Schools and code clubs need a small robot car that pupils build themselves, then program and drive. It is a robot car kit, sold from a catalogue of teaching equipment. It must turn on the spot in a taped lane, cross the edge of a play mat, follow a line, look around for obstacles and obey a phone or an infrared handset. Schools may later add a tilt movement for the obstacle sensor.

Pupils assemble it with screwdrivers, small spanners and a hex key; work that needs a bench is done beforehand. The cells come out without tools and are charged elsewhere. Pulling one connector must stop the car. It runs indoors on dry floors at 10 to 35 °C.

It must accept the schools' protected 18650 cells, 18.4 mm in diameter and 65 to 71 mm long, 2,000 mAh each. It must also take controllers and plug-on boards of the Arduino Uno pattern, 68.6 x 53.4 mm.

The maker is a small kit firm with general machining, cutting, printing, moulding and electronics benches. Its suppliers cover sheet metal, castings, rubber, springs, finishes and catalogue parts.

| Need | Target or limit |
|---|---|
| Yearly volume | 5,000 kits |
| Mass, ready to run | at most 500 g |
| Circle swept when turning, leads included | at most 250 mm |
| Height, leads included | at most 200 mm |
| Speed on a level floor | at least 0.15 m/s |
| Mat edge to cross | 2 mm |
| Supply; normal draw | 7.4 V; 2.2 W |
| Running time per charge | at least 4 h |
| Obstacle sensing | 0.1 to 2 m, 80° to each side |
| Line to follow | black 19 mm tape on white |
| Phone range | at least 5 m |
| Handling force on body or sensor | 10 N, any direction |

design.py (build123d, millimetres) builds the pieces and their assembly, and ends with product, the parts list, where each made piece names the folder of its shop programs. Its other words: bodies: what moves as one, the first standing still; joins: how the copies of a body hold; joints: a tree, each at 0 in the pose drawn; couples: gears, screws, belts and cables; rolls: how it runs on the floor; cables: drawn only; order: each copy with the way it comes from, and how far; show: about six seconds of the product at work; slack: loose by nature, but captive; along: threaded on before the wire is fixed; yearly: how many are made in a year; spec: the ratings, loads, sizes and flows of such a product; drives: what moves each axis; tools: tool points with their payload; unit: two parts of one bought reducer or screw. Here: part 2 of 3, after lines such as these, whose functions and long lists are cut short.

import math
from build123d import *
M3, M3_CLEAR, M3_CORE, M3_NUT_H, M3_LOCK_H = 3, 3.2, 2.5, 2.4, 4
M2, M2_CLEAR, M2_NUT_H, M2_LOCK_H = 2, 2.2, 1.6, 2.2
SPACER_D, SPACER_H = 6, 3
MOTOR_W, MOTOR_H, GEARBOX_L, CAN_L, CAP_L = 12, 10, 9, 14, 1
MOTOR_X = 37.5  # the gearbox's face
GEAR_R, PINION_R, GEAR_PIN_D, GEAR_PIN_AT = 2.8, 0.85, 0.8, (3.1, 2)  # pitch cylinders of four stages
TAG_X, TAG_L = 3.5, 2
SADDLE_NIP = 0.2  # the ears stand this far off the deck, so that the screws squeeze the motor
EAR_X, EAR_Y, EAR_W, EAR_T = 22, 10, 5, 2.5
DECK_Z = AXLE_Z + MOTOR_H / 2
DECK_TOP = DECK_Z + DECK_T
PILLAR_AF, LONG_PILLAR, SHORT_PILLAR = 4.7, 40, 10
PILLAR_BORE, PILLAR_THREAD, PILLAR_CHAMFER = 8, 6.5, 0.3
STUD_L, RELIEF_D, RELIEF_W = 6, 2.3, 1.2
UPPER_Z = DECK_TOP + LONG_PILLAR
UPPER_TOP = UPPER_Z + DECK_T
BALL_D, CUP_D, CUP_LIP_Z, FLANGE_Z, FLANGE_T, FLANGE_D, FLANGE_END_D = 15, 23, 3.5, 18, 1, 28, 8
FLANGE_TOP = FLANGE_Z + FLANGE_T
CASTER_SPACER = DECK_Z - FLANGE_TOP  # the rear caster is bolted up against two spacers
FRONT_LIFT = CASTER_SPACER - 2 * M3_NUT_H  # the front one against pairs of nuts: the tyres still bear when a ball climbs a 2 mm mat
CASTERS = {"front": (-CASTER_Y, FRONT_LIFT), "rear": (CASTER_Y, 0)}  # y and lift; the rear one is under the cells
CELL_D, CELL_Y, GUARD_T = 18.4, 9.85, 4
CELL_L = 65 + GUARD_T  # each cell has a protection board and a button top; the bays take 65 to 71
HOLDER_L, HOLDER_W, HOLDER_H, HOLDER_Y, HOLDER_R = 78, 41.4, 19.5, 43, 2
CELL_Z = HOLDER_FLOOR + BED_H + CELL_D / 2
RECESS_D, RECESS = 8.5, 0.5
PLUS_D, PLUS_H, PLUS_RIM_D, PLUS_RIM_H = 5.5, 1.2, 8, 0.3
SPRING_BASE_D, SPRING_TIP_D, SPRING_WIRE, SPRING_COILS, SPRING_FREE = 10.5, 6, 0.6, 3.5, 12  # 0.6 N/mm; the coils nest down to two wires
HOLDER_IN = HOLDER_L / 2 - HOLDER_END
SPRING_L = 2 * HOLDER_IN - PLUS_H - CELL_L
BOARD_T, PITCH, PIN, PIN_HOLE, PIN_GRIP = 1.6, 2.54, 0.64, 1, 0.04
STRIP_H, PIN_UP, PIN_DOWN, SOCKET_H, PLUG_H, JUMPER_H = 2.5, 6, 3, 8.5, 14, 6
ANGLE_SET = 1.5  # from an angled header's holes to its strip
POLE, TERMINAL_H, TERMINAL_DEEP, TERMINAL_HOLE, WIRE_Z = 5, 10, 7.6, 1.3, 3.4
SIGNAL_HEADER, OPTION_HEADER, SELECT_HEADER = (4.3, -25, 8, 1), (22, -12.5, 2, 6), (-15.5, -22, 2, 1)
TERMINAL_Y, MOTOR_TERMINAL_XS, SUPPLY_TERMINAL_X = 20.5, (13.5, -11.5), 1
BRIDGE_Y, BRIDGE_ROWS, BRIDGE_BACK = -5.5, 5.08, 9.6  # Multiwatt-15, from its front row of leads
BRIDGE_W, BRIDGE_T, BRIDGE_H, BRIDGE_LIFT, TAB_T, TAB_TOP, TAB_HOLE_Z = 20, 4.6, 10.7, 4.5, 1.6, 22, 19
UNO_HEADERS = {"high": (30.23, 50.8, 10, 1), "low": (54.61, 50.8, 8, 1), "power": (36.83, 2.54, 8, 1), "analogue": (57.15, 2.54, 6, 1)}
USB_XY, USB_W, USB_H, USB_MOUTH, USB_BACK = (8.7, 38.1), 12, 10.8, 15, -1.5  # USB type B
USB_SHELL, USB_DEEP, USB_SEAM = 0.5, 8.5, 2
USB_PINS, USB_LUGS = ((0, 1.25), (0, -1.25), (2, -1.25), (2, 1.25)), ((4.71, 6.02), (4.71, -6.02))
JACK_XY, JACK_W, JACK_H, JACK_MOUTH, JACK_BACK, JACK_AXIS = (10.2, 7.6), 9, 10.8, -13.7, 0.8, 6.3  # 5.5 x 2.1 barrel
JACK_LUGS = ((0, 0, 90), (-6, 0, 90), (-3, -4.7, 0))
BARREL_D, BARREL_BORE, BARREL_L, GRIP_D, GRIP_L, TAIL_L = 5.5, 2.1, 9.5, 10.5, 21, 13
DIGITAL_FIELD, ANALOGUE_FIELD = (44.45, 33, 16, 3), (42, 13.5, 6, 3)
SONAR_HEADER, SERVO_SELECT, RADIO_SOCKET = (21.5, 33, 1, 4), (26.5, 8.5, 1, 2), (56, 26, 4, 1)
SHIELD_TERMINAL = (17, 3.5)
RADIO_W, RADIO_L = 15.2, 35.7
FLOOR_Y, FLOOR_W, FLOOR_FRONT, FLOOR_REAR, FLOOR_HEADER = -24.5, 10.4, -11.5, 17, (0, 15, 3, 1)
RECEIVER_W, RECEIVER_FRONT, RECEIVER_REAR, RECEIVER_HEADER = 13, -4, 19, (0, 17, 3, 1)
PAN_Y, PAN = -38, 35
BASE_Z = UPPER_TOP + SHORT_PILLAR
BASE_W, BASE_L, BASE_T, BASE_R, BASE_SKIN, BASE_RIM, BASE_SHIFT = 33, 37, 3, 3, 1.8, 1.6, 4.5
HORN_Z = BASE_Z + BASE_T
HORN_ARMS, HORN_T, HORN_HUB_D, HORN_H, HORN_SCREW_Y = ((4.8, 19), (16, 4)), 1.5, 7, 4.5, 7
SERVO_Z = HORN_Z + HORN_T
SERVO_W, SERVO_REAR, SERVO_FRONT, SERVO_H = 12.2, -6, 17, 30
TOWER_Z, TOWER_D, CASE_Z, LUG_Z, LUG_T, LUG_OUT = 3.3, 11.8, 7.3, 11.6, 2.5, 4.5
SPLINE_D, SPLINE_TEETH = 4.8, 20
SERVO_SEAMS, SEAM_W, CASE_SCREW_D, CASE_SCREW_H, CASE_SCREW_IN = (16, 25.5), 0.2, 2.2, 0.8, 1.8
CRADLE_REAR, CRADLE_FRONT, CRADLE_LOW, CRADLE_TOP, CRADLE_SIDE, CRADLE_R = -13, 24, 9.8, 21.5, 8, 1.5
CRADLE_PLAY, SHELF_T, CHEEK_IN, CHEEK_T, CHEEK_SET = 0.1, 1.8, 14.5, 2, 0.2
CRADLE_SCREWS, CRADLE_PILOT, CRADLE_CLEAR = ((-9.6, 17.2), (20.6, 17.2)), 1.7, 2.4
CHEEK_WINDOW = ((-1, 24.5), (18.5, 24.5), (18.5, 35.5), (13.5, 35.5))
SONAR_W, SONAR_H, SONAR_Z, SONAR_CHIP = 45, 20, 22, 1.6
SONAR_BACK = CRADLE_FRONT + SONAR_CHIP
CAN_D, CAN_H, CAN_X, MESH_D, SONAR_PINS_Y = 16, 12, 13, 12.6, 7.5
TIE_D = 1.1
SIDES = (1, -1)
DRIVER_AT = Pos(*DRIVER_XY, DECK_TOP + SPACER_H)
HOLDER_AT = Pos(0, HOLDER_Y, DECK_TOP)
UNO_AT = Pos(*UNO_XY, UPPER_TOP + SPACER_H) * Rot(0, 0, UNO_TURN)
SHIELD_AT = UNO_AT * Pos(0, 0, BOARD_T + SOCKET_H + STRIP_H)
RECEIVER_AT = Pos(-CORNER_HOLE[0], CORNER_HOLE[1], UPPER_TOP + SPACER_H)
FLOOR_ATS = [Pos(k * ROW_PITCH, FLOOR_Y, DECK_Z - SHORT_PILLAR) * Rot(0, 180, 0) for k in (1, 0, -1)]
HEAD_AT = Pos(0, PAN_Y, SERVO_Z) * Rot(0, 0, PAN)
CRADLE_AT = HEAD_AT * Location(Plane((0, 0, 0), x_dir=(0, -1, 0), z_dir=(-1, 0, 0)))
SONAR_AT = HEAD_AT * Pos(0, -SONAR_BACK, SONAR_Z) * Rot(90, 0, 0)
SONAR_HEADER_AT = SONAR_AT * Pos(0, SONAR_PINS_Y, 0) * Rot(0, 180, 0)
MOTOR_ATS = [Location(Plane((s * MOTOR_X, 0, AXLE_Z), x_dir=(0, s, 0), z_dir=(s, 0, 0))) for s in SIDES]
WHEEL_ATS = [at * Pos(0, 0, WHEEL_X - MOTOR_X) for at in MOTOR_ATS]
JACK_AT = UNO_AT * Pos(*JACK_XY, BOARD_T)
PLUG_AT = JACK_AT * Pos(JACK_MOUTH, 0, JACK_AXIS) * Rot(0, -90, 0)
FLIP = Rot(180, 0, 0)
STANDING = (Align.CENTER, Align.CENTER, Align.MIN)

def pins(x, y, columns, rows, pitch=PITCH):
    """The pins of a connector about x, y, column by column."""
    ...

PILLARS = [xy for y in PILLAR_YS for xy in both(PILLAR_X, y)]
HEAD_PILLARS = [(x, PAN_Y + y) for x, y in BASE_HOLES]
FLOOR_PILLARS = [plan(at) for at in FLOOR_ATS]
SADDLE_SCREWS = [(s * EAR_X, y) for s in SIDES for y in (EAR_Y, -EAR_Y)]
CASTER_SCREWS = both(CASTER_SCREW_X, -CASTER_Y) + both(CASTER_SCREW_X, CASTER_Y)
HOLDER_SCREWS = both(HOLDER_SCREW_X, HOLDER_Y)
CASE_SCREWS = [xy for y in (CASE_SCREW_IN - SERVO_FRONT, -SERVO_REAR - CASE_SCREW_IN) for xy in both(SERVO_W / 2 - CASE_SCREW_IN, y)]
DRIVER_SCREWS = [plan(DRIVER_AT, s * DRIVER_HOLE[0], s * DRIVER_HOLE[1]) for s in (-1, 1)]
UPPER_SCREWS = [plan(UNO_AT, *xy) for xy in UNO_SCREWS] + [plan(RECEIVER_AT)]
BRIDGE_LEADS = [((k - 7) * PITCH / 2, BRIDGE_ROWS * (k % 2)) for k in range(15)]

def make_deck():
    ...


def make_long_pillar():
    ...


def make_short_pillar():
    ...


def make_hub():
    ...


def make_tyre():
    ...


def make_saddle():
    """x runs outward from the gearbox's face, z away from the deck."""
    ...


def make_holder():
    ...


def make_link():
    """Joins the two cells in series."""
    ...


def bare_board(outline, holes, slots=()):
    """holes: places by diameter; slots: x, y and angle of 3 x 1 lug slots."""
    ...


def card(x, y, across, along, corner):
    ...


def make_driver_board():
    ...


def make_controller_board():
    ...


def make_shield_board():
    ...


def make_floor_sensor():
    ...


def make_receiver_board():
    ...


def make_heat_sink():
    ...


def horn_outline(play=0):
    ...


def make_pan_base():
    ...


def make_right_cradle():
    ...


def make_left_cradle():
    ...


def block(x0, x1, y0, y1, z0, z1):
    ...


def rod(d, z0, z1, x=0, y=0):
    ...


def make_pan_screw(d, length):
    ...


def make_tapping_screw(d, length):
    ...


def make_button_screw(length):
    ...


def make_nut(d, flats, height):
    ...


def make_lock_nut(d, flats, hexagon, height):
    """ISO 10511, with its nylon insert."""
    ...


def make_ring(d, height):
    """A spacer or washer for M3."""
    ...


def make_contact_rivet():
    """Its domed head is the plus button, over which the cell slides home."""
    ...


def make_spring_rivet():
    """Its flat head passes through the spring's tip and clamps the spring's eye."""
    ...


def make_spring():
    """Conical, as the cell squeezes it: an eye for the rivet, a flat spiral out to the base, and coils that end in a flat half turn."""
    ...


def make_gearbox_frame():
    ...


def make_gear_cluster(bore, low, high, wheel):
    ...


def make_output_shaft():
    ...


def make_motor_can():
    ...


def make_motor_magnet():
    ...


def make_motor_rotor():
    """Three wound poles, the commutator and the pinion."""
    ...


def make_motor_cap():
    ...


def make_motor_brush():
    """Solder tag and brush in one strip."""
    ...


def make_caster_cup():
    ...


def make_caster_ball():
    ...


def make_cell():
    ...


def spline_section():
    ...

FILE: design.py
def make_servo_case():
    middle, length = -(SERVO_REAR + SERVO_FRONT) / 2, SERVO_FRONT - SERVO_REAR
    with BuildPart() as case:
        with BuildSketch(Plane.XY.offset(CASE_Z)):
            add(card(0, middle, SERVO_W, length, 0.8))
        extrude(amount=SERVO_H - CASE_Z)
        fillet(case.faces().sort_by(Axis.Z)[-1].edges(), 0.5)
        with BuildSketch(Plane.XY.offset(LUG_Z)):
            add(card(0, middle, SERVO_W - 0.2, length + 2 * LUG_OUT, 0.8))
            with Locations(*((0, middle + s * (length + LUG_OUT) / 2) for s in SIDES)):
                Circle(1, mode=Mode.SUBTRACT)
        extrude(amount=LUG_T)
        add([rod(TOWER_D, TOWER_Z, CASE_Z), rod(5.6, TOWER_Z, CASE_Z, 0, -TOWER_D / 2)])
        add([rod(SPLINE_D + 0.06, TOWER_Z, CASE_Z), rod(10, TOWER_Z + 1, CASE_Z)], mode=Mode.SUBTRACT)
        add([rod(CASE_SCREW_D, SERVO_H - CASE_SCREW_H, SERVO_H, x, y) for x, y in CASE_SCREWS], mode=Mode.SUBTRACT)
        for z in SERVO_SEAMS:
            with BuildSketch(Plane.XY.offset(z)):
                add(card(0, middle, SERVO_W + 1, length + 1, 0.8))
                add(card(0, middle, SERVO_W - 2 * SEAM_W, length - 2 * SEAM_W, 0.8 - SEAM_W), mode=Mode.SUBTRACT)
            extrude(amount=SEAM_W, mode=Mode.SUBTRACT)
    return case.part


def make_case_screw():
    """The head of a screw in the servo's cover."""
    with BuildPart() as head:
        Cylinder(CASE_SCREW_D / 2 - 0.1, CASE_SCREW_H, align=STANDING)
        fillet(head.edges().sort_by(Axis.Z)[-1], 0.3)
        with BuildSketch(Plane.XY.offset(CASE_SCREW_H)):
            Rectangle(1.2, 0.3)
            Rectangle(0.3, 1.2)
        extrude(amount=-CASE_SCREW_H / 2, mode=Mode.SUBTRACT)
    return head.part


def make_servo_output():
    with BuildPart() as output:
        extrude(spline_section(), amount=HORN_H - HORN_T)
        add([rod(SPLINE_D, HORN_H - HORN_T, CASE_Z - 0.05), rod(9.6, TOWER_Z + 1.05, CASE_Z - 0.05)])
        add(rod(1.5, 0, 6), mode=Mode.SUBTRACT)
    return output.part


def make_horn():
    with BuildPart() as horn:
        extrude(horn_outline(), amount=HORN_T)
        Cylinder(HORN_HUB_D / 2, HORN_H, align=STANDING)
        with BuildSketch(Plane.XY.offset(HORN_T)):
            add(spline_section())
        extrude(amount=HORN_H, mode=Mode.SUBTRACT)
        add([rod(M2_CLEAR, 0, HORN_T), *(rod(1.5, 0, HORN_T, 0, s * HORN_SCREW_Y) for s in SIDES)], mode=Mode.SUBTRACT)
    return horn.part


# Bought: ultrasonic module, z forward from the back of its board

SONAR_ROW = (0, SONAR_PINS_Y, 4, 1)


def make_sonar_board():
    with BuildPart() as board:
        add(bare_board(card(0, 0, SONAR_W, SONAR_H, 0.5), [(1.8, [(sx * (SONAR_W / 2 - 1.8), sy * (SONAR_H / 2 - 1.8)) for sx in SIDES for sy in SIDES]), (PIN_HOLE, pins(*SONAR_ROW))]))
    return board.part


def make_sonar_chip():
    with BuildPart() as chip:
        Box(3.9, 8.7, SONAR_CHIP, align=(Align.CENTER, Align.CENTER, Align.MAX))
    return chip.part


def make_sonar_can():
    with BuildPart() as can:
        Cylinder(CAN_D / 2, CAN_H, align=STANDING)
        fillet(can.edges().group_by(Axis.Z)[-1], 0.6)
        add(rod(MESH_D, CAN_H - 5, CAN_H), mode=Mode.SUBTRACT)
        add(rod(6.5, CAN_H - 5, CAN_H - 2.5))
        with Locations((0, 0, CAN_H - 2.5)):
            Cone(0.5, 3, 1.5, align=(Align.CENTER, Align.CENTER, Align.MAX), mode=Mode.SUBTRACT)
    return can.part


def make_sonar_screen():
    """The dark liner and its wire screen."""
    with BuildPart() as screen:
        with BuildSketch(Plane.XY.offset(CAN_H - 1)):
            Circle(MESH_D / 2)
            with GridLocations(1.1, 1.1, 11, 11) as mesh:
                holes = [at for at in mesh.local_locations if at.position.length < MESH_D / 2 - 1.1]
            with Locations(*holes):
                Rectangle(0.8, 0.8, mode=Mode.SUBTRACT)
        extrude(amount=0.2)
        with BuildSketch(Plane.XY.offset(CAN_H - 5)):
            Circle(MESH_D / 2)
            Circle(MESH_D / 2 - 0.3, mode=Mode.SUBTRACT)
        extrude(amount=4.8)
        with BuildSketch(Plane.XY.offset(CAN_H - 5)):
            Circle(MESH_D / 2)
            Circle(3.3, mode=Mode.SUBTRACT)
        extrude(amount=0.3)
    return screen.part


def make_crystal():
    with BuildPart() as crystal:
        with BuildSketch():
            SlotOverall(10.2, 3.8)
        extrude(amount=3.4)
        fillet(crystal.edges().group_by(Axis.Z)[-1], 0.5)
    return crystal.part


def make_tie(side):
    """Twist wire, in the head's frame: down the board beside a can, back under the cradle and up through the cheek's window."""
    r = TIE_D / 2
    front, back, top, bottom = SONAR_BACK + BOARD_T + r, SONAR_BACK - r, SONAR_Z + SONAR_H / 2 + r, SONAR_Z - SONAR_H / 2 - r
    post, outside, waist = CHEEK_WINDOW[1][0] - r, CHEEK_IN + CHEEK_T + r, CAN_X - CAN_D / 2 - r - 0.1
    way = [(waist, front, SONAR_Z + 2), (waist, front, SONAR_Z - 2), (6.8, front, bottom), (7.5, back, bottom), (outside, post + 2, CRADLE_TOP - SHELF_T - r), (outside, post, SONAR_Z + 6),
           (CHEEK_IN - r, post, SONAR_Z + 7), (7.5, back, top), (6.8, front, top)]
    corners = [Vector(side * x, -forward, z) for x, forward, z in way]
    with BuildPart() as tie:
        for a, b in zip(corners, corners[1:] + corners[:1]):
            add(Solid.make_cylinder(r - 0.02, (b - a).length, Plane(a, z_dir=b - a)))
        with Locations(*corners):
            Sphere(r)
        knot = corners[3]
        add(Solid.make_cylinder(0.45, 6, Plane(knot, z_dir=(side * 0.5, 0.5, -0.7))))
    return tie.part


# Bought: parts on the boards, standing on z = 0


def prongs(places, z0, z1, size=PIN):
    return [block(x - size / 2, x + size / 2, y - size / 2, y + size / 2, z0, z1) for x, y in places]


def ways(columns, rows, z0, z1, bevel):
    """A body of 2.54 mm ways, nicked between its columns."""
    with BuildPart() as body:
        with BuildSketch(Plane.XY.offset(z0)):
            Rectangle(columns * PITCH - 0.06, rows * PITCH - 0.06)
            if bevel:
                with Locations(*((x, s * rows * PITCH / 2) for x, _ in pins(0, 0, columns + 1, 1) for s in SIDES)):
                    RegularPolygon(bevel, 4, mode=Mode.SUBTRACT)
        extrude(amount=z1 - z0)
    return body.part


def make_strip(columns, rows=1):
    with BuildPart() as strip:
        add(ways(columns, rows, 0, STRIP_H, 0.5))
        add(prongs(pins(0, 0, columns, rows), 0, STRIP_H), mode=Mode.SUBTRACT)
    return strip.part


def make_pins(columns, rows=1):
    with BuildPart() as row:
        add(prongs(pins(0, 0, columns, rows), -PIN_DOWN, STRIP_H + PIN_UP))
    return row.part


def make_angled_pins(columns):
    with BuildPart() as row:
        for x, _ in pins(0, 0, columns, 1):
            add([block(x - PIN / 2, x + PIN / 2, -PIN / 2, PIN / 2, -PIN_DOWN, PITCH / 2), block(x - PIN / 2, x + PIN / 2, -PIN / 2, ANGLE_SET + STRIP_H + PIN_UP, (PITCH - PIN) / 2, (PITCH + PIN) / 2)])
    return row.part


def angled(at):
    """Where the strip of an angled header stands: its pins point along +y."""
    return at * Pos(0, ANGLE_SET, PITCH / 2) * Rot(-90, 0, 0)


def make_socket(columns):
    with BuildPart() as socket:
        add(ways(columns, 1, 0, SOCKET_H, 0))
        add(prongs(pins(0, 0, columns, 1), -PIN_DOWN, 0))
        add(prongs(pins(0, 0, columns, 1), SOCKET_H - PIN_UP - 0.5, SOCKET_H, PIN - PIN_GRIP), mode=Mode.SUBTRACT)
    return socket.part


def make_plug_barbs(columns):
    """The backs of a plug's contacts, which its windows show."""
    with BuildPart() as barbs:
        add([block(x - 0.45, x + 0.45, 0.35 - PITCH / 2, 0.6 - PITCH / 2, 2, 8.5) for x, _ in pins(0, 0, columns, 1)])
    return barbs.part


def make_wire_plug(columns, barbs=False):
    with BuildPart() as plug:
        add(ways(columns, 1, 0, PLUG_H, 0.3))
        add(prongs(pins(0, 0, columns, 1), 0, PIN_UP + 0.5, PIN - PIN_GRIP) + prongs(pins(0, 0, columns, 1), PLUG_H - 5, PLUG_H, 1.7), mode=Mode.SUBTRACT)
        add(prongs([(x, -PITCH / 2 - 0.3) for x, _ in pins(0, 0, columns, 1)], 5, 7.5, 1.3), mode=Mode.SUBTRACT)
        if barbs:
            add(make_plug_barbs(columns), mode=Mode.SUBTRACT)
    return plug.part


def make_jumper():
    with BuildPart() as jumper:
        add(ways(2, 1, 0, JUMPER_H + 0.4, 0))
        chamfer(jumper.edges().filter_by(Axis.Z), 0.25)
        add([*prongs(pins(0, 0, 2, 1), 0, JUMPER_H + 0.4, PIN - PIN_GRIP), block(-1.9, 1.9, -0.7, 0.7, JUMPER_H - 1, JUMPER_H + 1), block(-0.6, 0.6, -2, 2, JUMPER_H - 1.5, JUMPER_H + 1)], mode=Mode.SUBTRACT)
    return jumper.part


def make_terminal_body(poles):
    """Wires enter from +y."""
    deep = TERMINAL_DEEP / 2
    with BuildPart() as body:
        with BuildSketch(Plane.YZ):
            Polygon((-deep, 0), (deep, 0), (deep, 6.8), (deep - 1.2, TERMINAL_H), (1.3 - deep, TERMINAL_H), (-deep, 6), align=None)
        extrude(amount=poles * POLE / 2 - 0.05, both=True)
        for x, _ in pins(0, 0, poles, 1, POLE):
            add([rod(3.6, 5.8, TERMINAL_H, x), block(x - 1.7, x + 1.7, -2.2, deep, 1, 5.8), rod(1, 0, 1, x)], mode=Mode.SUBTRACT)
    return body.part


def make_terminal_clamps(poles):
    with BuildPart() as clamps:
        for x, _ in pins(0, 0, poles, 1, POLE):
            add([block(x - 1.7, x + 1.7, -2.2, 2.4, 1, 5.8), rod(3.3, 5.8, 8.6, x), rod(1, -PIN_DOWN, 1, x)])
            add([block(x - 1.1, x + 1.1, -1.4, 2.4, WIRE_Z - 1.2, WIRE_Z + 1.2), block(x - 2, x + 2, -0.3, 0.3, 7.8, 8.6)], mode=Mode.SUBTRACT)
    return clamps.part


def make_bridge_body():
    with BuildPart() as body:
        add(block(-BRIDGE_W / 2, BRIDGE_W / 2, BRIDGE_BACK - BRIDGE_T, BRIDGE_BACK - TAB_T, BRIDGE_LIFT, BRIDGE_LIFT + BRIDGE_H))
        chamfer(body.faces().sort_by(Axis.Y)[0].edges(), 0.3)
    return body.part


def make_bridge_frame():
    """The tab and the fifteen leads."""
    half, root = BRIDGE_W / 2, BRIDGE_BACK - 3
    with BuildPart() as frame:
        with BuildSketch(Plane.XZ.offset(-BRIDGE_BACK)):
            Polygon((-half, BRIDGE_LIFT), (half, BRIDGE_LIFT), (half, TAB_TOP - 1.5), (half - 1.5, TAB_TOP), (1.5 - half, TAB_TOP), (-half, TAB_TOP - 1.5), align=None)
            with Locations((0, TAB_HOLE_Z)):
                Circle(1.85, mode=Mode.SUBTRACT)
        extrude(amount=TAB_T)
        for x, y in BRIDGE_LEADS:
            knee = 1.2 if y else 3
            with BuildSketch(Plane.YZ.offset(x)):
                Polygon((y - 0.25, -PIN_DOWN), (y + 0.25, -PIN_DOWN), (y + 0.25, knee - 0.4), (root + 0.25, knee + 0.6), (root + 0.25, BRIDGE_LIFT), (root - 0.25, BRIDGE_LIFT), (root - 0.25, knee + 1), (y - 0.25, knee), align=None)
            extrude(amount=0.35, both=True)
    return frame.part


def usb_liner():
    return block(USB_MOUTH - USB_DEEP - 1, USB_MOUTH - USB_SHELL, USB_SHELL - USB_W / 2, USB_W / 2 - USB_SHELL, USB_SHELL, USB_H - USB_SHELL)


def usb_mouth():
    with BuildSketch(Plane.YZ.offset(USB_MOUTH)) as opening:
        Polygon((-4.2, 1.6), (4.2, 1.6), (4.2, 7.8), (2.7, 9.4), (-2.7, 9.4), (-4.2, 7.8), align=None)
    return opening.sketch


def make_usb_socket():
    with BuildPart() as socket:
        add(block(USB_BACK, USB_MOUTH, -USB_W / 2, USB_W / 2, 0, USB_H))
        fillet(socket.edges().filter_by(Axis.X), 0.6)
        add(usb_liner(), mode=Mode.SUBTRACT)
        extrude(usb_mouth(), amount=USB_SHELL, dir=(-1, 0, 0), mode=Mode.SUBTRACT)
        for s in SIDES:  # the seam of the rear cover, and the dimples that lock it
            with BuildSketch(Plane.XZ.offset(s * USB_W / 2)):
                with Locations((USB_SEAM, USB_H / 2)):
                    Rectangle(0.3, USB_H)
                with Locations(*((USB_SEAM + x, z) for x in (-1.8, 1.8) for z in (3.8, 8))):
                    Circle(0.6)
            extrude(amount=-s * 0.25, mode=Mode.SUBTRACT)
        add(prongs(USB_PINS, -PIN_DOWN, 0) + [block(x - 0.9, x + 0.9, y - 0.3, y + 0.3, -PIN_DOWN, 3) for x, y in USB_LUGS])
    return socket.part


def make_usb_insert():
    with BuildPart() as insert:
        add(usb_liner())
        extrude(usb_mouth(), amount=USB_DEEP, dir=(-1, 0, 0), mode=Mode.SUBTRACT)
        add(block(USB_MOUTH - USB_DEEP, USB_MOUTH - USB_SHELL, -2.8, 2.8, USB_H / 2 - 1.6, USB_H / 2 + 1.6))
    return insert.part


def make_power_jack():
    with BuildPart() as jack:
        with BuildSketch(Plane.YZ.offset(JACK_BACK)):
            Rectangle(JACK_W - 0.2, JACK_AXIS, align=(Align.CENTER, Align.MIN))
            with Locations((0, JACK_AXIS)):
                Circle(JACK_W / 2 - 0.3)
        extrude(amount=JACK_MOUTH - JACK_BACK)
        add(block(JACK_MOUTH, JACK_MOUTH + 3.5, -JACK_W / 2, JACK_W / 2, 0, JACK_H))
        with BuildSketch(Plane.YZ.offset(JACK_MOUTH)):
            with Locations((0, JACK_AXIS)):
                Circle(3.15)
                Circle((BARREL_BORE + PIN_GRIP) / 2, mode=Mode.SUBTRACT)
        extrude(amount=BARREL_L + 0.3, mode=Mode.SUBTRACT)
        for x, y, angle in JACK_LUGS:
            with Locations(Pos(x, y) * Rot(0, 0, angle)):
                add(block(-1.1, 1.1, -0.35, 0.35, -PIN_DOWN, 2))
    return jack.part


def make_plug_barrel():
    with BuildPart() as barrel:
        add(rod(BARREL_D, -BARREL_L, 0))
        add(rod(BARREL_BORE, -BARREL_L, 0), mode=Mode.SUBTRACT)
    return barrel.part


def make_plug_grip():
    with BuildPart() as grip:
        with BuildSketch(Plane.XZ):
            ribs = [xy for k in range(5) for z, r in [(GRIP_L + 2.6 * k, 4 - 0.2 * k)] for xy in ((r - 0.8, z), (r - 0.8, z + 1), (r, z + 1), (r, z + 2.6))]
            Polygon((0, 0), (GRIP_D / 2 - 0.8, 0), (GRIP_D / 2, 1), (GRIP_D / 2, GRIP_L - 5), (4.2, GRIP_L), *ribs, (2.2, GRIP_L + TAIL_L), (2.2, GRIP_L - 5), (0, GRIP_L - 5), align=None)
        revolve(axis=Axis.Z)
        with BuildSketch():
            RegularPolygon(GRIP_D / 2 - 0.3, 8, major_radius=False, rotation=22.5)
        extrude(amount=GRIP_L + TAIL_L, mode=Mode.INTERSECT)
    return grip.part


def make_radio():
    """Carrier board and radio in their sleeve, on four pins."""
    with BuildPart() as radio:
        with BuildSketch():
            with Locations((0, -PITCH / 2 - 1.6)):
                RectangleRounded(RADIO_W, 3.2, 1)
        extrude(amount=RADIO_L)
        add([block(-2 * PITCH, 2 * PITCH, -PITCH / 2, PITCH / 2, 0, STRIP_H), *prongs(pins(0, 0, 4, 1), -PIN_UP, 0)])
    return radio.part


# Where the connectors, contacts and plugs stand


def on(board, x, y, *_, turn=0):
    return board * Pos(x, y, BOARD_T) * Rot(0, 0, turn)


def digital_x(pin):
    return pins(*DIGITAL_FIELD)[-1][0] - pin * PITCH


def in_holder(side, y, x=HOLDER_IN):
    """A frame on a cell's axis at one end of the holder, z pointing inward."""
    return HOLDER_AT * Pos(side * x, y, CELL_Z) * Rot(0, -90 * side, 0)


SEATED = Pos(0, 0, STRIP_H)
SINK_AT = on(DRIVER_AT, 0, BRIDGE_Y + BRIDGE_BACK)
MINUS_ATS, PLUS_ATS = ([in_holder(side, pole * side * CELL_Y) for side in SIDES] for pole in (-1, 1))
MOTOR_TERMINAL_ATS = [on(DRIVER_AT, x, TERMINAL_Y) for x in MOTOR_TERMINAL_XS]
SUPPLY_TERMINAL_AT = on(DRIVER_AT, SUPPLY_TERMINAL_X, TERMINAL_Y)
TWO_POLE_ATS = [*MOTOR_TERMINAL_ATS, on(SHIELD_AT, *SHIELD_TERMINAL, turn=90)]
SELECT_ATS = [on(DRIVER_AT, *SELECT_HEADER), on(SHIELD_AT, *SERVO_SELECT, turn=90)]
MODULE_HEADER_ATS = [*(on(at, *FLOOR_HEADER) for at in FLOOR_ATS), on(RECEIVER_AT, *RECEIVER_HEADER)]
STACK_ATS = {name: SHIELD_AT * Pos(*header[:2]) * FLIP for name, header in UNO_HEADERS.items()}
JUMPER_ATS = [*(on(DRIVER_AT, x, y) * SEATED for x, y in pins(*OPTION_HEADER[:2], 1, 6)), *(at * SEATED for at in SELECT_ATS)]

# Pins: D2 infrared, D5 to D10 driver, D11 servo, D12, A0 and A1 floor sensors, A4 and A5 ultrasonic, D0 and D1 radio
IR_PLUG, SERVO_PLUG, MIDDLE_PLUG = (on(SHIELD_AT, digital_x(pin), DIGITAL_FIELD[1], turn=90) * SEATED for pin in (2, 11, 12))
LEFT_PLUG, RIGHT_PLUG = (on(SHIELD_AT, x, y, turn=90) * SEATED for x, y in pins(*ANALOGUE_FIELD[:3], 1)[:2])
MODULE_PLUGS = [angled(at) * SEATED for at in MODULE_HEADER_ATS]
WAKE_PLUG = on(SHIELD_AT, pins(*ANALOGUE_FIELD[:3], 1)[5][0], ANALOGUE_FIELD[1] + PITCH / 2, turn=90) * SEATED  # on the 5 V and ground pins beside A5, clear of the other plugs: pulled, it stops the wheels
SONAR_PLUGS = [angled(SONAR_HEADER_AT) * SEATED * Rot(0, 0, 180), on(SHIELD_AT, *SONAR_HEADER, turn=270) * SEATED]
DRIVER_PLUGS = [on(SHIELD_AT, digital_x(7.5), DIGITAL_FIELD[1] - PITCH, turn=180) * SEATED, on(DRIVER_AT, SIGNAL_HEADER[0] - PITCH, SIGNAL_HEADER[1]) * SEATED]
THREE_WAY_PLUGS = [*MODULE_PLUGS, IR_PLUG, SERVO_PLUG, MIDDLE_PLUG, LEFT_PLUG, RIGHT_PLUG]

# Wiring

SIGNAL_D, POWER_D = 1.2, 1.4  # 28 and 24 AWG; the way points fix loops that hang free
ACROSS = (1, 0, 0)


def ribbon(colours, start, way, end, d=SIGNAL_D, pitches=(PITCH, PITCH), on_head=0):
    """Wires side by side. start, end: frames with z out of the mouth and x along the ways. A point of the way may add the direction in which the wires lie abreast there."""
    points = [start.position, *(Vector(p[:3]) for p in way), end.position]
    heads = [start.z_axis.direction, *(((b - a).normalized() * (c - b).length + (c - b).normalized() * (b - a).length).normalized() for a, b, c in zip(points, points[1:], points[2:])), -end.z_axis.direction]
    wanted = [None, *(Vector(p[3]) if len(p) > 3 else None for p in way), end.x_axis.direction]
    abreast, last = [start.x_axis.direction], 0
    for k in range(1, len(points)):
        abreast.append((abreast[-1] - heads[k] * abreast[-1].dot(heads[k])).normalized())
        if wanted[k] is not None:
            twist = math.degrees(math.atan2(abreast[k].cross(wanted[k]).dot(heads[k]), abreast[k].dot(wanted[k])))
            twist = twist if k == len(points) - 1 else (twist + 90) % 180 - 90
            for i in range(last + 1, k + 1):
                abreast[i] = abreast[i].rotate(Axis((0, 0, 0), heads[i]), twist * (i - last) / (k - last))
            last = k
    apart = [pitches[0], (pitches[0] + 2 * d) / 3, *[d] * (len(way) - 2), (pitches[1] + 2 * d) / 3, pitches[1]]
    return [{"d": d, "finish": f"{colour} plastic",
             "through": [["head" if k < on_head else "frame", p + a * (gap * (n - (len(colours) - 1) / 2)), h] for k, (p, h, a, gap) in enumerate(zip(points, heads, abreast, apart))]}
            for n, colour in enumerate(colours)]


def mouth(plug):
    return plug * Pos(0, 0, PLUG_H - 1)


def entry(terminal, x=0):
    return terminal * Pos(x, 2, WIRE_Z) * Rot(-90, 0, 0)


def wiring():
    tail = lambda up: PLUG_AT * Pos(up * POWER_D / 2, 0, GRIP_L + TAIL_L - 1) * Rot(0, 0, 90)
    contact = lambda y, below: HOLDER_AT * Pos(HOLDER_IN - POWER_D / 2, y, CELL_Z) * Rot(-math.copysign(130, -y), 0, 0) * Pos(0, 0, below)
    cables = ribbon(["#f06a3c", "yellow", "#22b79a", "#2f7fe0"], mouth(SONAR_PLUGS[0]),
                    [(11, -52.5, 144), (11.5, -41.5, 138.5), (44, -21, 114.5), (53.5, -8, 106.5), (61, 5, 101), (61, 17, 98.5), (55, 29, 99.5), (45, 33, 106), (36, 28, 114.5), (29, 19.5, 114)], mouth(SONAR_PLUGS[1]), on_head=3)
    cables += ribbon(["orange", "red", "brown"], HEAD_AT * Pos(0, -SERVO_REAR, SERVO_H - 3) * Rot(-90, 0, 0),
                     [(-7, -28, 112), (-9.5, -26.5, 102.5), (13.5, -11, 91.5), (24.5, -7.5, 93.5), (31, -15.5, 88), (38, -17.5, 79), (51, -14, 76), (62, -5, 78), (65, 6, 83), (60, 14, 92), (52, 17, 105), (38, 16, 119), (24, 15, 122), (13.5, 15.5, 117)], mouth(SERVO_PLUG), pitches=(SIGNAL_D, PITCH), on_head=3)
    cables += ribbon(["yellow", "green", "#2f7fe0"], mouth(IR_PLUG), [(-10, 11.5, 116), (-9.5, 12.5, 130), (-5.5, 17, 149), (-3, 10, 163), (-1, 1, 154), (-2, 1, 133), (-8, 0, 116), (-22, 2, 106), (-32, 6, 96), (-36.5, 7, 85), (-36.5, 0, 78.5)], mouth(MODULE_PLUGS[3]))
    cables += ribbon(["#a98fd8", "white", "black"], mouth(MIDDLE_PLUG), [(14.5, 11.5, 115), (10, 2, 123), (5, -7, 127), (1, -14, 120), (0, -13.5, 104), (0, -12, 88, ACROSS), (0, -12, 76, ACROSS), (0, -12, 69, ACROSS), (0, -6, 63), (0, 4, 62), (0, 14, 61), (0, 21, 52),
                                                                        (0, 21.5, 42, ACROSS), (0, 21.5, 32, ACROSS), (0, 21.5, 22, ACROSS), (0, 16.5, 15.5, ACROSS)], mouth(MODULE_PLUGS[1]))
    # The rear ribbons hang behind the holder and run forward under the lower deck, so that nothing crosses above the cells
    behind = lambda x: [(x, 58, 86, ACROSS), (x, 66.5, 71, ACROSS), (x, 68.5, 56, ACROSS), (x, 68, 36, ACROSS), (x, 60, 24, ACROSS), (x, 49, 23.5, ACROSS), (x, 37, 23.5, ACROSS)]
    cables += ribbon(["grey", "white", "black"], mouth(LEFT_PLUG), [(8.5, 38.5, 111.5), (5, 49, 105), *behind(2.5), (7, 26, 17), (10.5, 15.5, 13.3, ACROSS)], mouth(MODULE_PLUGS[0]))
    cables += ribbon(["orange", "#8a5a2b", "black"], mouth(RIGHT_PLUG), [(5, 37, 109.5), (0.5, 46, 104), *behind(-2), (-7, 26, 17), (-10.5, 15.5, 13.3, ACROSS)], mouth(MODULE_PLUGS[2]))
    cables += ribbon(["#a98fd8", "white", "grey", "green", "#2f7fe0", "black"], mouth(DRIVER_PLUGS[0]),
                     [(5, 16, 114), (7, 25, 120), (14, 37, 111), (13, 49.5, 101), *behind(9), (7.5, 26.5, 23.3, ACROSS), (6.5, 21.3, 27.5, ACROSS), (6.5, 21, 36, ACROSS), (6.5, 21, 50, ACROSS),
                      (10, 13, 59), (11, -8, 63.5), (8, -24, 63.5), (5, -33.5, 59.5)], mouth(DRIVER_PLUGS[1]))
    cables += ribbon(["red", "black"], mouth(WAKE_PLUG), [(-3.5, 35.5, 111), (-4, 47, 104), *behind(-5.5), (-6, 25.5, 22.5, ACROSS), (-3.5, 21.3, 26, ACROSS), (-0.5, 20.7, 32.5, ACROSS), (0.5, 18.5, 35.7, ACROSS)],
                     entry(SUPPLY_TERMINAL_AT, -POLE / 2), pitches=(PITCH, POLE))
    cables += ribbon(["red"], tail(1) * Pos(POWER_D / 2, 0), [(85.5, 49, 79.5), (83, 48, 72), (69, 46, 64.5), (58, 42, 57.5), (52.5, 35.5, 56.5), (51.5, 33, 62), (50.5, 38, 67), (49, 47, 65), (48, 53, 57), (47, 53, 45),
                                                              (46, 45, 36), (41.5, 42, 32.7), (36.9, 45, 33)], contact(CELL_Y, PLUS_RIM_D / 2), POWER_D)
    cables += ribbon(["black"], tail(1) * Pos(-POWER_D / 2, 0), [(86, 51, 79.5), (83.5, 50.5, 73), (72, 48.5, 68.5), (60, 44.5, 63), (50, 44, 57.5), (44, 49, 48), (45, 50, 37), (43, 46.5, 31.5), (38.5, 43, 30.5), (36, 40, 33)],
                     contact(-CELL_Y, SPRING_BASE_D / 2), POWER_D)
    cables += ribbon(["black", "red"], tail(-1), [(86.5, 51.5, 77), (83, 50, 69), (73, 46.5, 65.5), (62, 43, 56), (50, 39, 52.5), (41, 32, 53.5), (39, 21, 53.5), (28, 17, 51.5), (15, 17.5, 48.5), (7, 18, 42, ACROSS)],
                     entry(SUPPLY_TERMINAL_AT, POLE / 2), POWER_D, (POWER_D, POLE))
    motor_ways = ([(4.5, 8, 21.5), (9, 18, 21), (24, 20.5, 20.5), (31, 21, 25), (31.5, 20, 31), (27.5, 21, 39.5), (20, 18, 39.5)],
                  [(-5, 7.5, 22.5), (-9, 18, 22.5), (-24, 20.5, 20.5), (-31, 20.5, 25), (-31, 21, 31), (-27, 20.5, 40), (-12, 18.5, 39)])
    for motor, way, terminal in zip(MOTOR_ATS, motor_ways, MOTOR_TERMINAL_ATS):
        cables += ribbon(["red", "black"], motor * Pos(0, 0, -GEARBOX_L - CAN_L - CAP_L - TAG_L) * Rot(0, 180, 0), way, entry(terminal), SIGNAL_D, (2 * TAG_X, POLE))
    return cables


# Order of assembly

UP, DOWN = (0, 0, 1), (0, 0, -1)


def named(piece, *numbers):
    return [f"{piece}-{n}" for n in numbers]


def put(copies, way=None, travel=20, **more):
    return {"put": copies, **({"from": way, "travel": travel} if way is not None else {}), **more}


def axis_of(at, sign=1):
    return at.z_axis.direction * sign


def header(kind, number=1):
    return [f"{kind} strip-{number}", f"{kind} pins-{number}"]


def gearmotor(n):
    return [*(f"{piece}-{n}" for piece in ("Gearbox frame", "First gear", "Second gear", "Third gear", "Output shaft", "Motor can", "Motor rotor", "Motor cap")), *named("Motor magnet", 2 * n - 1, 2 * n), *named("Motor brush", 2 * n - 1, 2 * n)]


SERVO_PARTS = ["Servo case-1", *named("Case screw", 1, 2, 3, 4)]
SONAR_PARTS = ["Sonar board-1", "Sonar crystal-1", *named("Sonar chip", 1, 2), *named("Sonar can", 1, 2), *named("Sonar screen", 1, 2), *header("Sonar angled")]

def assembly_order():
    steps = []
    for n, s in enumerate(SIDES, 1):
        steps += [{"group": f"wheel {n}", "steps": [put([f"Hub-{n}"]), put([f"Tyre-{n}"], (s, 0, 0), 25)]},
                  {"group": f"drive {n}", "steps": [put(gearmotor(n)), put([f"Saddle-{n}"], DOWN), put([f"@wheel {n}"], (s, 0, 0), 25)]}]
    for n in (1, 2, 3):
        steps.append({"group": f"floor sensor {n}", "steps": [put([f"Floor sensor-{n}"]), put(header("Angled", n), DOWN), put([f"Plug 3-way-{n}"], (0, 1, 0))]})
    steps += [
        {"group": "holder", "steps": [put(["Cell holder-1"]), put(["Series link-1"], (-1, 0, 0), 10), put(named("Washer", 1, 2), (1, 0, 0), 10),
                                      *(put([f"{piece}-{n}"], (-s, 0, 0), 8) for piece in ("Contact spring", "Spring rivet", "Contact rivet") for n, s in enumerate(SIDES, 1))]},
        {"group": "bridge", "steps": [put(["Heat sink-1"]), put(["Bridge body-1", "Bridge frame-1"], (0, -1, 0)), put(["Screw M3x6-1"], (0, -1, 0))]},
        {"group": "driver", "steps": [put(["Driver board-1"]), put(["@bridge"], UP), *(put(parts, UP) for parts in (
            header("Signal"), header("Option"), header("Select"), *([f"Terminal {poles}-pole-{n}", f"Clamps {poles}-pole-{n}"] for poles, n in ((2, 1), (3, 1), (2, 2))), named("Jumper", 1, 3, 5, 7), named("Jumper", 2, 4, 6)))]},
        {"group": "controller", "steps": [put(["Controller board-1"]), put(["Socket 10-way-1", *named("Socket 8-way", 1, 2), "Socket 6-way-1", "USB socket-1", "USB insert-1", "Power jack-1"], UP)]},
        {"group": "shield", "steps": [put(["Shield board-1"]), *(put(parts, DOWN) for parts in (header("Stack 10"), header("Stack 8"), header("Stack 8", 2), header("Stack 6"))),
                                      *(put(parts, UP) for parts in (header("Digital"), header("Analogue"), header("Sonar"), header("Servo select"), ["Socket 4-way-1"], ["Terminal 2-pole-3", "Clamps 2-pole-3"], ["Jumper-8"]))]},
        {"group": "receiver", "steps": [put(["Receiver board-1"]), put(header("Angled", 4), UP), put(["Plug 3-way-4"], (0, 1, 0))]},
        {"group": "head", "steps": [
            put(["Pan base-1"]), put(named("Short pillar", 1, 2, 3, 4), DOWN), put(named("Screw M3x8", 9, 10, 11, 12), UP), put(["Horn-1"], UP), put(named("Horn screw", 1, 2), DOWN),
            put([*SERVO_PARTS, "Servo output-1"], UP), put(["Spline screw-1"], DOWN), put(["Right cradle-1"], axis_of(CRADLE_AT)), put(["Left cradle-1"], axis_of(CRADLE_AT, -1)),
            put(named("Cradle screw", 1, 2), axis_of(CRADLE_AT, -1)), put(SONAR_PARTS, axis_of(SONAR_AT)), put(["Left tie-1", "Right tie-1"], in_place="tied"), put(["Plug 4-way-1", "Plug barbs-1"], UP)]},
        # The upper deck is finished while both its faces are open; it goes on, and comes off, by the four screws under the pillars
        {"group": "upper deck", "steps": [
            put(["Deck-2"]), put(["Spacer-6"], UP), put(["@receiver"], UP), put(["Screw M3x10-4"], UP), put(["Nut M3-19"], DOWN), put(["@head"], UP, 60), put(named("Nut M3", 12, 13, 14, 15), DOWN),
            put(named("Long pillar", 1, 2, 3, 4), DOWN), put(named("Screw M3x8", 5, 6, 7, 8), UP),
            put(named("Spacer", 3, 4, 5), UP), put(["@controller"], UP), put(named("Screw M3x10", 1, 2, 3), UP), put(named("Nut M3", 16, 17, 18), DOWN, 50), put(["@shield"], UP)]},
        put(["Deck-1"]), put(["@drive 1"], DOWN, 50), put(["@drive 2"], DOWN, 50), put(named("Screw M2x10", 1, 2, 3, 4), UP), put(named("Lock nut M2", 1, 2, 3, 4), DOWN),
        put([*named("Screw M3x16", 1, 2), *named("Button screw", 1, 2)], UP, 30), put([*named("Nut M3", 1, 2), *named("Caster spacer", 1, 2)], DOWN), put(named("Nut M3", 3, 4), DOWN),
        put(["Caster cup-1", "Caster ball-1"], DOWN), put(["Caster cup-2", "Caster ball-2"], DOWN), put([*named("Nut M3", 5, 6), *named("Lock nut M3", 1, 2)], DOWN),
        put(["@holder"], UP, 30), put(named("Holder screw", 1, 2), DOWN, 30),
        put(named("Short pillar", 5, 6, 7), DOWN), put(named("Screw M3x8", 13, 14, 15), UP), put(named("Screw M3x16", 3, 4), DOWN, 30),
        *(put([f"@floor sensor {n}"], DOWN) for n in (1, 2, 3)), put(named("Nut M3", 9, 10, 11), DOWN),
        put(named("Spacer", 1, 2), UP), put(["@driver"], UP, 40), put(named("Nut M3", 7, 8), UP), put(["Plug 6-way-2"], UP),
        put(["@upper deck"], UP, 40), put(named("Screw M3x8", 1, 2, 3, 4), DOWN, 30),
        put(["Plug 6-way-1", "Plug 4-way-2", "Plug barbs-2", *named("Plug 3-way", 5, 7, 8)], UP), put(named("Plug 3-way", 6, 9), UP), put(["Plug 2-way-1"], UP), put(["Radio-1"], UP),
        # The cells go in and out at the right, over the end wall of the rear bay
        put(["Cell-1"], path=[(0, 0, 13), (0, 2 * CELL_Y, 0), (0, 3, 4), (-90, 0, 0)]), put(["Cell-2"], path=[(0, 0, 13), (0, 3, 4), (-90, 0, 0)]),
        put(["Plug barrel-1", "Plug grip-1"], axis_of(PLUG_AT)),
    ]
    return steps


if __name__ == "__main__":
    deck, long_pillar, short_pillar, hub, tyre, saddle = make_deck(), make_long_pillar(), make_short_pillar(), make_hub(), make_tyre(), make_saddle()
    m3x8, m3x10, m3x16, m2x10 = make_pan_screw(M3, 8), make_pan_screw(M3, 10), make_pan_screw(M3, 16), make_pan_screw(M2, 10)
    nut, lock_nut, spacer = make_nut(M3, 5.5, M3_NUT_H), make_lock_nut(M2, 4, M2_NUT_H, M2_LOCK_H), make_ring(SPACER_D, SPACER_H)
    first_gear, second_gear, third_gear = make_gear_cluster(GEAR_PIN_D, -8.15, -4.2, (-8, -7.2)), make_gear_cluster(1, -5.15, -2.95, (-5, -4.3)), make_gear_cluster(GEAR_PIN_D, -5.15, -0.85, (-4.1, -3.1))
    assembly = Compound(children=[
        *[Pos(0, 0, z) * deck for z in (DECK_Z, UPPER_Z)],  # Deck
        *[Pos(x, y, DECK_TOP) * long_pillar for x, y in PILLARS],  # Long pillar
        *[Pos(x, y, UPPER_TOP) * short_pillar for x, y in HEAD_PILLARS],  # Short pillar
        *[Pos(x, y, DECK_Z - SHORT_PILLAR) * short_pillar for x, y in FLOOR_PILLARS],  # Short pillar
        *[at * hub for at in WHEEL_ATS],  # Hub
        *[at * tyre for at in WHEEL_ATS],  # Tyre
        *[Pos(s * MOTOR_X, 0, DECK_Z - SADDLE_NIP) * Rot(0, 0, 90 - 90 * s) * FLIP * saddle for s in SIDES],  # Saddle
        *[at * make_gearbox_frame() for at in MOTOR_ATS],  # Gearbox frame
        *[at * Pos(*GEAR_PIN_AT) * first_gear for at in MOTOR_ATS],  # First gear
        *[at * second_gear for at in MOTOR_ATS],  # Second gear
        *[at * Rot(0, 0, 180) * Pos(*GEAR_PIN_AT) * third_gear for at in MOTOR_ATS],  # Third gear
        *[at * make_output_shaft() for at in MOTOR_ATS],  # Output shaft
        *[at * make_motor_can() for at in MOTOR_ATS],  # Motor can
        *[at * make_motor_rotor() for at in MOTOR_ATS],  # Motor rotor
        *[at * make_motor_cap() for at in MOTOR_ATS],  # Motor cap
        *[at * Rot(0, 0, turn) * make_motor_magnet() for at in MOTOR_ATS for turn in (0, 180)],  # Motor magnet
        *[at * Rot(0, 0, turn) * make_motor_brush() for at in MOTOR_ATS for turn in (0, 180)],  # Motor brush
        *[Pos(0, y, lift) * make_caster_cup() for y, lift in CASTERS.values()],  # Caster cup
        *[Pos(0, y, lift + BALL_D / 2) * make_caster_ball() for y, lift in CASTERS.values()],  # Caster ball
        HOLDER_AT * make_holder(),  # Cell holder-1
        in_holder(-1, 0, HOLDER_L / 2) * Rot(0, 0, 90) * make_link(),  # Series link-1
        *[at * make_contact_rivet() for at in PLUS_ATS],  # Contact rivet
        *[at * make_spring_rivet() for at in MINUS_ATS],  # Spring rivet
        *[in_holder(1, y, HOLDER_L / 2) * make_ring(7, RECESS) for y in (-CELL_Y, CELL_Y)],  # Washer
        *[at * make_spring() for at in MINUS_ATS],  # Contact spring
        *[at * Pos(0, 0, SPRING_L) * make_cell() for at in MINUS_ATS],  # Cell
        DRIVER_AT * make_driver_board(),  # Driver board-1
        on(DRIVER_AT, 0, BRIDGE_Y) * make_bridge_body(),  # Bridge body-1
        on(DRIVER_AT, 0, BRIDGE_Y) * make_bridge_frame(),  # Bridge frame-1
        SINK_AT * make_heat_sink(),  # Heat sink-1
        SINK_AT * Pos(0, -TAB_T, TAB_HOLE_Z) * Rot(90, 0, 0) * make_pan_screw(M3, 6),  # Screw M3x6-1
        on(DRIVER_AT, *SIGNAL_HEADER) * make_strip(8),  # Signal strip-1
        on(DRIVER_AT, *SIGNAL_HEADER) * make_pins(8),  # Signal pins-1
        on(DRIVER_AT, *OPTION_HEADER) * make_strip(2, 6),  # Option strip-1
        on(DRIVER_AT, *OPTION_HEADER) * make_pins(2, 6),  # Option pins-1
        SELECT_ATS[0] * make_strip(2),  # Select strip-1
        SELECT_ATS[0] * make_pins(2),  # Select pins-1
        *[at * make_jumper() for at in JUMPER_ATS],  # Jumper
        *[at * make_terminal_body(2) for at in TWO_POLE_ATS],  # Terminal 2-pole
        *[at * make_terminal_clamps(2) for at in TWO_POLE_ATS],  # Clamps 2-pole
        SUPPLY_TERMINAL_AT * make_terminal_body(3),  # Terminal 3-pole-1
        SUPPLY_TERMINAL_AT * make_terminal_clamps(3),  # Clamps 3-pole-1
        UNO_AT * make_controller_board(),  # Controller board-1
        on(UNO_AT, *UNO_HEADERS["high"]) * make_socket(10),  # Socket 10-way-1
        *[on(UNO_AT, *UNO_HEADERS[name]) * make_socket(8) for name in ("low", "power")],  # Socket 8-way
        on(UNO_AT, *UNO_HEADERS["analogue"]) * make_socket(6),  # Socket 6-way-1
        on(UNO_AT, *USB_XY, turn=180) * make_usb_socket(),  # USB socket-1
        on(UNO_AT, *USB_XY, turn=180) * make_usb_insert(),  # USB insert-1
        JACK_AT * make_power_jack(),  # Power jack-1
        PLUG_AT * make_plug_barrel(),  # Plug barrel-1
        PLUG_AT * make_plug_grip(),  # Plug grip-1
        SHIELD_AT * make_shield_board(),  # Shield board-1
        STACK_ATS["high"] * make_strip(10),  # Stack 10 strip-1
        STACK_ATS["high"] * make_pins(10),  # Stack 10 pins-1
        *[STACK_ATS[name] * make_strip(8) for name in ("low", "power")],  # Stack 8 strip
        *[STACK_ATS[name] * make_pins(8) for name in ("low", "power")],  # Stack 8 pins
        STACK_ATS["analogue"] * make_strip(6),  # Stack 6 strip-1
        STACK_ATS["analogue"] * make_pins(6),  # Stack 6 pins-1
        on(SHIELD_AT, *DIGITAL_FIELD) * make_strip(16, 3),  # Digital strip-1
        on(SHIELD_AT, *DIGITAL_FIELD) * make_pins(16, 3),  # Digital pins-1
        on(SHIELD_AT, *ANALOGUE_FIELD) * make_strip(6, 3),  # Analogue strip-1
        on(SHIELD_AT, *ANALOGUE_FIELD) * make_pins(6, 3),  # Analogue pins-1
        on(SHIELD_AT, *SONAR_HEADER, turn=90) * make_strip(4),  # Sonar strip-1
        on(SHIELD_AT, *SONAR_HEADER, turn=90) * make_pins(4),  # Sonar pins-1
        SELECT_ATS[1] * make_strip(2),  # Servo select strip-1
        SELECT_ATS[1] * make_pins(2),  # Servo select pins-1
        on(SHIELD_AT, *RADIO_SOCKET) * make_socket(4),  # Socket 4-way-1
        on(SHIELD_AT, *RADIO_SOCKET) * Pos(0, 0, SOCKET_H) * make_radio(),  # Radio-1
        *[at * make_floor_sensor() for at in FLOOR_ATS],  # Floor sensor
        RECEIVER_AT * make_receiver_board(),  # Receiver board-1
        *[angled(at) * make_strip(3) for at in MODULE_HEADER_ATS],  # Angled strip
        *[at * make_angled_pins(3) for at in MODULE_HEADER_ATS],  # Angled pins
        WAKE_PLUG * make_wire_plug(2),  # Plug 2-way-1
        *[at * make_wire_plug(3) for at in THREE_WAY_PLUGS],  # Plug 3-way
        *[at * make_wire_plug(4, barbs=True) for at in SONAR_PLUGS],  # Plug 4-way
        *[at * make_plug_barbs(4) for at in SONAR_PLUGS],  # Plug barbs
        *[at * make_wire_plug(6) for at in DRIVER_PLUGS],  # Plug 6-way
        Pos(0, PAN_Y, BASE_Z) * make_pan_base(),  # Pan base-1
        Pos(0, PAN_Y, HORN_Z) * make_horn(),  # Horn-1
        Pos(0, PAN_Y, SERVO_Z) * make_servo_output(),  # Servo output-1
        HEAD_AT * make_servo_case(),  # Servo case-1
        *[HEAD_AT * Pos(x, y, SERVO_H - CASE_SCREW_H) * make_case_screw() for x, y in CASE_SCREWS],  # Case screw
        CRADLE_AT * make_right_cradle(),  # Right cradle-1
        CRADLE_AT * make_left_cradle(),  # Left cradle-1
        SONAR_AT * make_sonar_board(),  # Sonar board-1
        *[SONAR_AT * Pos(s * 4, -4) * make_sonar_chip() for s in SIDES],  # Sonar chip
        *[on(SONAR_AT, s * CAN_X, 0) * make_sonar_can() for s in SIDES],  # Sonar can
        *[on(SONAR_AT, s * CAN_X, 0) * make_sonar_screen() for s in SIDES],  # Sonar screen
        on(SONAR_AT, 0, 2.6 - SONAR_H / 2) * make_crystal(),  # Sonar crystal-1
        angled(SONAR_HEADER_AT) * make_strip(4),  # Sonar angled strip-1
        SONAR_HEADER_AT * make_angled_pins(4),  # Sonar angled pins-1
        HEAD_AT * make_tie(1),  # Left tie-1
        HEAD_AT * make_tie(-1),  # Right tie-1
        *[Pos(0, PAN_Y + s * HORN_SCREW_Y, HORN_Z - BASE_SKIN) * FLIP * make_tapping_screw(2, 5) for s in SIDES],  # Horn screw
        Pos(0, PAN_Y, HORN_Z) * FLIP * make_tapping_screw(2, 6),  # Spline screw-1
        *[CRADLE_AT * Pos(x, y, -CRADLE_SIDE) * FLIP * make_tapping_screw(2.2, 13) for x, y in CRADLE_SCREWS],  # Cradle screw
        *[Pos(x, y, DECK_Z) * FLIP * m3x8 for x, y in PILLARS],  # Screw M3x8
        *[Pos(x, y, UPPER_TOP) * m3x8 for x, y in PILLARS],  # Screw M3x8
        *[Pos(x, y, HORN_Z) * m3x8 for x, y in HEAD_PILLARS],  # Screw M3x8
        *[Pos(x, y, DECK_TOP) * m3x8 for x, y in FLOOR_PILLARS],  # Screw M3x8
        *[Pos(x, y, UPPER_TOP + SPACER_H + BOARD_T) * m3x10 for x, y in UPPER_SCREWS],  # Screw M3x10
        *[Pos(x, y, DECK_TOP) * m3x16 for x, y in CASTER_SCREWS[:2]],  # Screw M3x16
        *[Pos(x, y, DECK_Z) * FLIP * m3x16 for x, y in DRIVER_SCREWS],  # Screw M3x16
        *[Pos(x, y, DECK_TOP) * make_button_screw(16) for x, y in CASTER_SCREWS[2:]],  # Button screw
        *[Pos(x, y, DECK_Z) * FLIP * make_tapping_screw(2.9, 9.5) for x, y in HOLDER_SCREWS],  # Holder screw
        *[Pos(x, y, DECK_TOP) * m2x10 for x, y in SADDLE_SCREWS],  # Screw M2x10
        *[Pos(x, y, DECK_Z - SADDLE_NIP - EAR_T) * FLIP * lock_nut for x, y in SADDLE_SCREWS],  # Lock nut M2
        *[Pos(x, y, FLANGE_Z) * FLIP * make_lock_nut(M3, 5.5, M3_NUT_H, M3_LOCK_H) for x, y in CASTER_SCREWS[2:]],  # Lock nut M3
        *[Pos(x, y, z) * nut for z in (DECK_Z - M3_NUT_H, FRONT_LIFT + FLANGE_TOP, FRONT_LIFT + FLANGE_Z - M3_NUT_H) for x, y in CASTER_SCREWS[:2]],  # Nut M3
        *[Pos(x, y, DECK_TOP + SPACER_H + BOARD_T) * nut for x, y in DRIVER_SCREWS],  # Nut M3
        *[on(at, 0, 0) * nut for at in FLOOR_ATS],  # Nut M3
        *[Pos(x, y, UPPER_Z - M3_NUT_H) * nut for x, y in HEAD_PILLARS + UPPER_SCREWS],  # Nut M3
        *[Pos(x, y, FLANGE_TOP) * make_ring(SPACER_D, CASTER_SPACER) for x, y in CASTER_SCREWS[2:]],  # Caster spacer
        *[Pos(x, y, DECK_TOP) * spacer for x, y in DRIVER_SCREWS],  # Spacer
        *[Pos(x, y, UPPER_TOP) * spacer for x, y in UPPER_SCREWS],  # Spacer
    ])


def made(folder, material, finish, **more):
    return {"folder": folder, "material": material, "finish": finish, **more}


def bought(name, finish, material, grams, **more):
    return {"bought": name, "finish": finish, "material": material, "grams": grams, **more}


def thread(male, start, end, d=M3, pitch=0.5):
    return {"male": male, "d": d, "pitch": pitch, "from": start, "to": end}


def header_pieces(kind, name, count, finish="black plastic"):
    return {f"{kind} strip": bought(name, finish, "PBT-GF30", round(0.025 * count, 2)), f"{kind} pins": bought(name, "tin", "brass C260", round(0.04 * count, 2))}


def hinge(name, moves, at, axis, **more):
    return {"name": name, "type": "hinge", "on": "frame", "moves": moves, "at": at, "axis": axis, **more}


GEARMOTOR = "N20 DC motor 6 V 0.36 A stall, with 119:1 spur gearbox, 100 rpm"
SERVO, SONAR, CASTER = "SG90 micro servo 5 V 0.15 N m", "HC-SR04 ultrasonic sensor module 5 V 15 mA", "steel ball caster, 15 mm ball, two 3.4 mm holes at 38"
BRIDGE, POWER_PLUG = "L298N dual bridge chip, Multiwatt-15, 2 A", "DC barrel plug 5.5 x 2.1, 2 A"
HANDS = list(enumerate(("left", "right"), 1))
BLUE, BLACK = "#1c3f94 plastic", "black plastic"

product = {
    "name": "Round two-wheel robot car kit",
    "yearly": 5000,
    "pieces": {
        "Deck": made("deck", "acrylic", "#dca572 plastic", inside=BLACK),  # black sheet with its brown paper left on
        "Long pillar": made("long_pillar", "brass C360", "brass", threads=[thread(False, (0, 0, 0), (0, 0, PILLAR_THREAD)), thread(False, (0, 0, LONG_PILLAR), (0, 0, LONG_PILLAR - PILLAR_THREAD))]),
        "Short pillar": made("short_pillar", "brass C360", "brass", threads=[thread(True, (0, 0, -RELIEF_W), (0, 0, -STUD_L)), thread(False, (0, 0, SHORT_PILLAR), (0, 0, SHORT_PILLAR - PILLAR_THREAD))]),
        "Hub": made("hub", "ABS", "white plastic"),
        "Tyre": made("tyre", "rubber NR", "black rubber"),
        "Saddle": made("saddle", "ABS", "white plastic"),
        "Cell holder": made("cell_holder", "PP", BLACK),
        "Series link": made("series_link", "brass C260", "nickel"),
        "Driver board": made("driver_board", "FR4", "#d8232a plastic"),
        "Heat sink": made("heat_sink", "aluminium 6063-T6", "black anodised"),
        "Controller board": made("controller_board", "FR4", BLUE),
        "Shield board": made("shield_board", "FR4", BLUE),
        "Floor sensor": made("floor_sensor", "FR4", BLUE),
        "Receiver board": made("receiver_board", "FR4", BLACK),
        "Pan base": made("pan_base", "ABS", BLACK),
        "Right cradle": made("right_cradle", "ABS", BLACK),
        "Left cradle": made("left_cradle", "ABS", BLACK),
        "Gearbox frame": bought(GEARMOTOR, "brass", "brass C260", 2.6),
        **{gear: bought(GEARMOTOR, "steel", "steel C45", 0.2) for gear in ("First gear", "Second gear", "Third gear")},
        "Output shaft": bought(GEARMOTOR, "steel", "steel C45", 0.9),
        "Motor can": bought(GEARMOTOR, "zinc steel", "steel DC01", 2.4),
        "Motor rotor": bought(GEARMOTOR, "copper", "steel DC01", 2.2),
        "Motor cap": bought(GEARMOTOR, BLACK, "PA6", 0.15),
        "Motor magnet": bought(GEARMOTOR, "dark grey plastic", "ferrite", 0.55),
        "Motor brush": bought(GEARMOTOR, "tin", "phosphor bronze", 0.02),
        "Caster cup": bought(CASTER, "zinc steel", "steel DC01", 18),
        "Caster ball": bought(CASTER, "chrome", "bearing steel 100Cr6", 13.8),
        "Cell": bought(f"protected 18650 lithium-ion cell 3.7 V 2000 mAh, {CELL_D} x {CELL_L}", "#c8202a plastic", "steel DC01", 46),
        "Contact rivet": bought("semi-tubular contact rivet 3 x 3.5, domed head", "nickel", "brass C260", 0.3, set=True),
        "Spring rivet": bought("semi-tubular rivet 3 x 4, flat head", "nickel", "brass C260", 0.2, set=True),
        "Contact spring": bought(f"conical battery contact spring with rivet eye, {SPRING_WIRE} wire, free length {SPRING_FREE}", "nickel", "spring steel", 0.25),
        "Servo case": bought(SERVO, "#1d36b8 plastic", "PC", 8.2),
        "Case screw": bought(SERVO, "nickel", "steel DC01", 0.02),
        "Servo output": bought(SERVO, "white plastic", "acetal (POM)", 0.4),
        "Horn": bought("cross horn, 20-tooth 4.8 mm spline, trimmed", "white plastic", "PA6", 0.3),
        "Sonar board": bought(SONAR, "#1f4fae plastic", "FR4", 3),
        "Sonar chip": bought(SONAR, BLACK, "bakelite", 0.15),
        "Sonar can": bought(SONAR, "aluminium", "aluminium 1050-H14", 2),
        "Sonar screen": bought(SONAR, "#2a2a2c plastic", "PA6", 0.1),
        "Sonar crystal": bought(SONAR, "nickel", "steel DC01", 0.5),
        **header_pieces("Sonar angled", SONAR, 4),
        **{name: bought("twist tie, PVC on soft wire, 1.1 mm", BLACK, "PVC", 0.2, flexible=True) for name in ("Left tie", "Right tie")},
        "Radio": bought("HC-06 Bluetooth module 5 V 40 mA", "#7488ad plastic", "FR4", 3.5),
        "Bridge body": bought(BRIDGE, "#2b2b2d plastic", "bakelite", 1.3),
        "Bridge frame": bought(BRIDGE, "tin", "copper", 5),
        **header_pieces("Signal", "pin header 1 x 8, 2.54 mm, yellow", 8, "#f2c318 plastic"),
        **header_pieces("Option", "pin header 2 x 6, 2.54 mm", 12),
        **header_pieces("Select", "pin header 1 x 2, 2.54 mm, yellow", 2, "#f2c318 plastic"),
        **header_pieces("Servo select", "pin header 1 x 2, 2.54 mm", 2),
        **header_pieces("Sonar", "pin header 1 x 4, 2.54 mm", 4),
        **header_pieces("Digital", "pin header 3 x 16, 2.54 mm", 48),
        **header_pieces("Analogue", "pin header 3 x 6, 2.54 mm", 18),
        **header_pieces("Angled", "angled pin header 1 x 3, 2.54 mm", 3),
        **{piece: entry for n in (10, 8, 6) for piece, entry in header_pieces(f"Stack {n}", f"pin header 1 x {n}, 2.54 mm", n).items()},
        **{f"Socket {n}-way": bought(f"pin socket 1 x {n}, 2.54 mm", BLACK, "PBT-GF30", round(0.09 * n, 2)) for n in (10, 8, 6, 4)},
        **{f"Plug {n}-way": bought(f"jumper wire plug 1 x {n}, 2.54 mm, with crimp contacts", "#d8232a plastic" if n == 2 else "#252527 plastic", "ABS", round(0.15 * n, 2)) for n in (2, 3, 4, 6)},
        "Plug barbs": bought("jumper wire plug 1 x 4, 2.54 mm, with crimp contacts", "tin", "brass C260", 0.05),
        **{f"Terminal {n}-pole": bought(f"screw terminal KF301, {n} poles, 5 mm, 10 A", "#2468d8 plastic", "PA6", 0.25 * n) for n in (2, 3)},
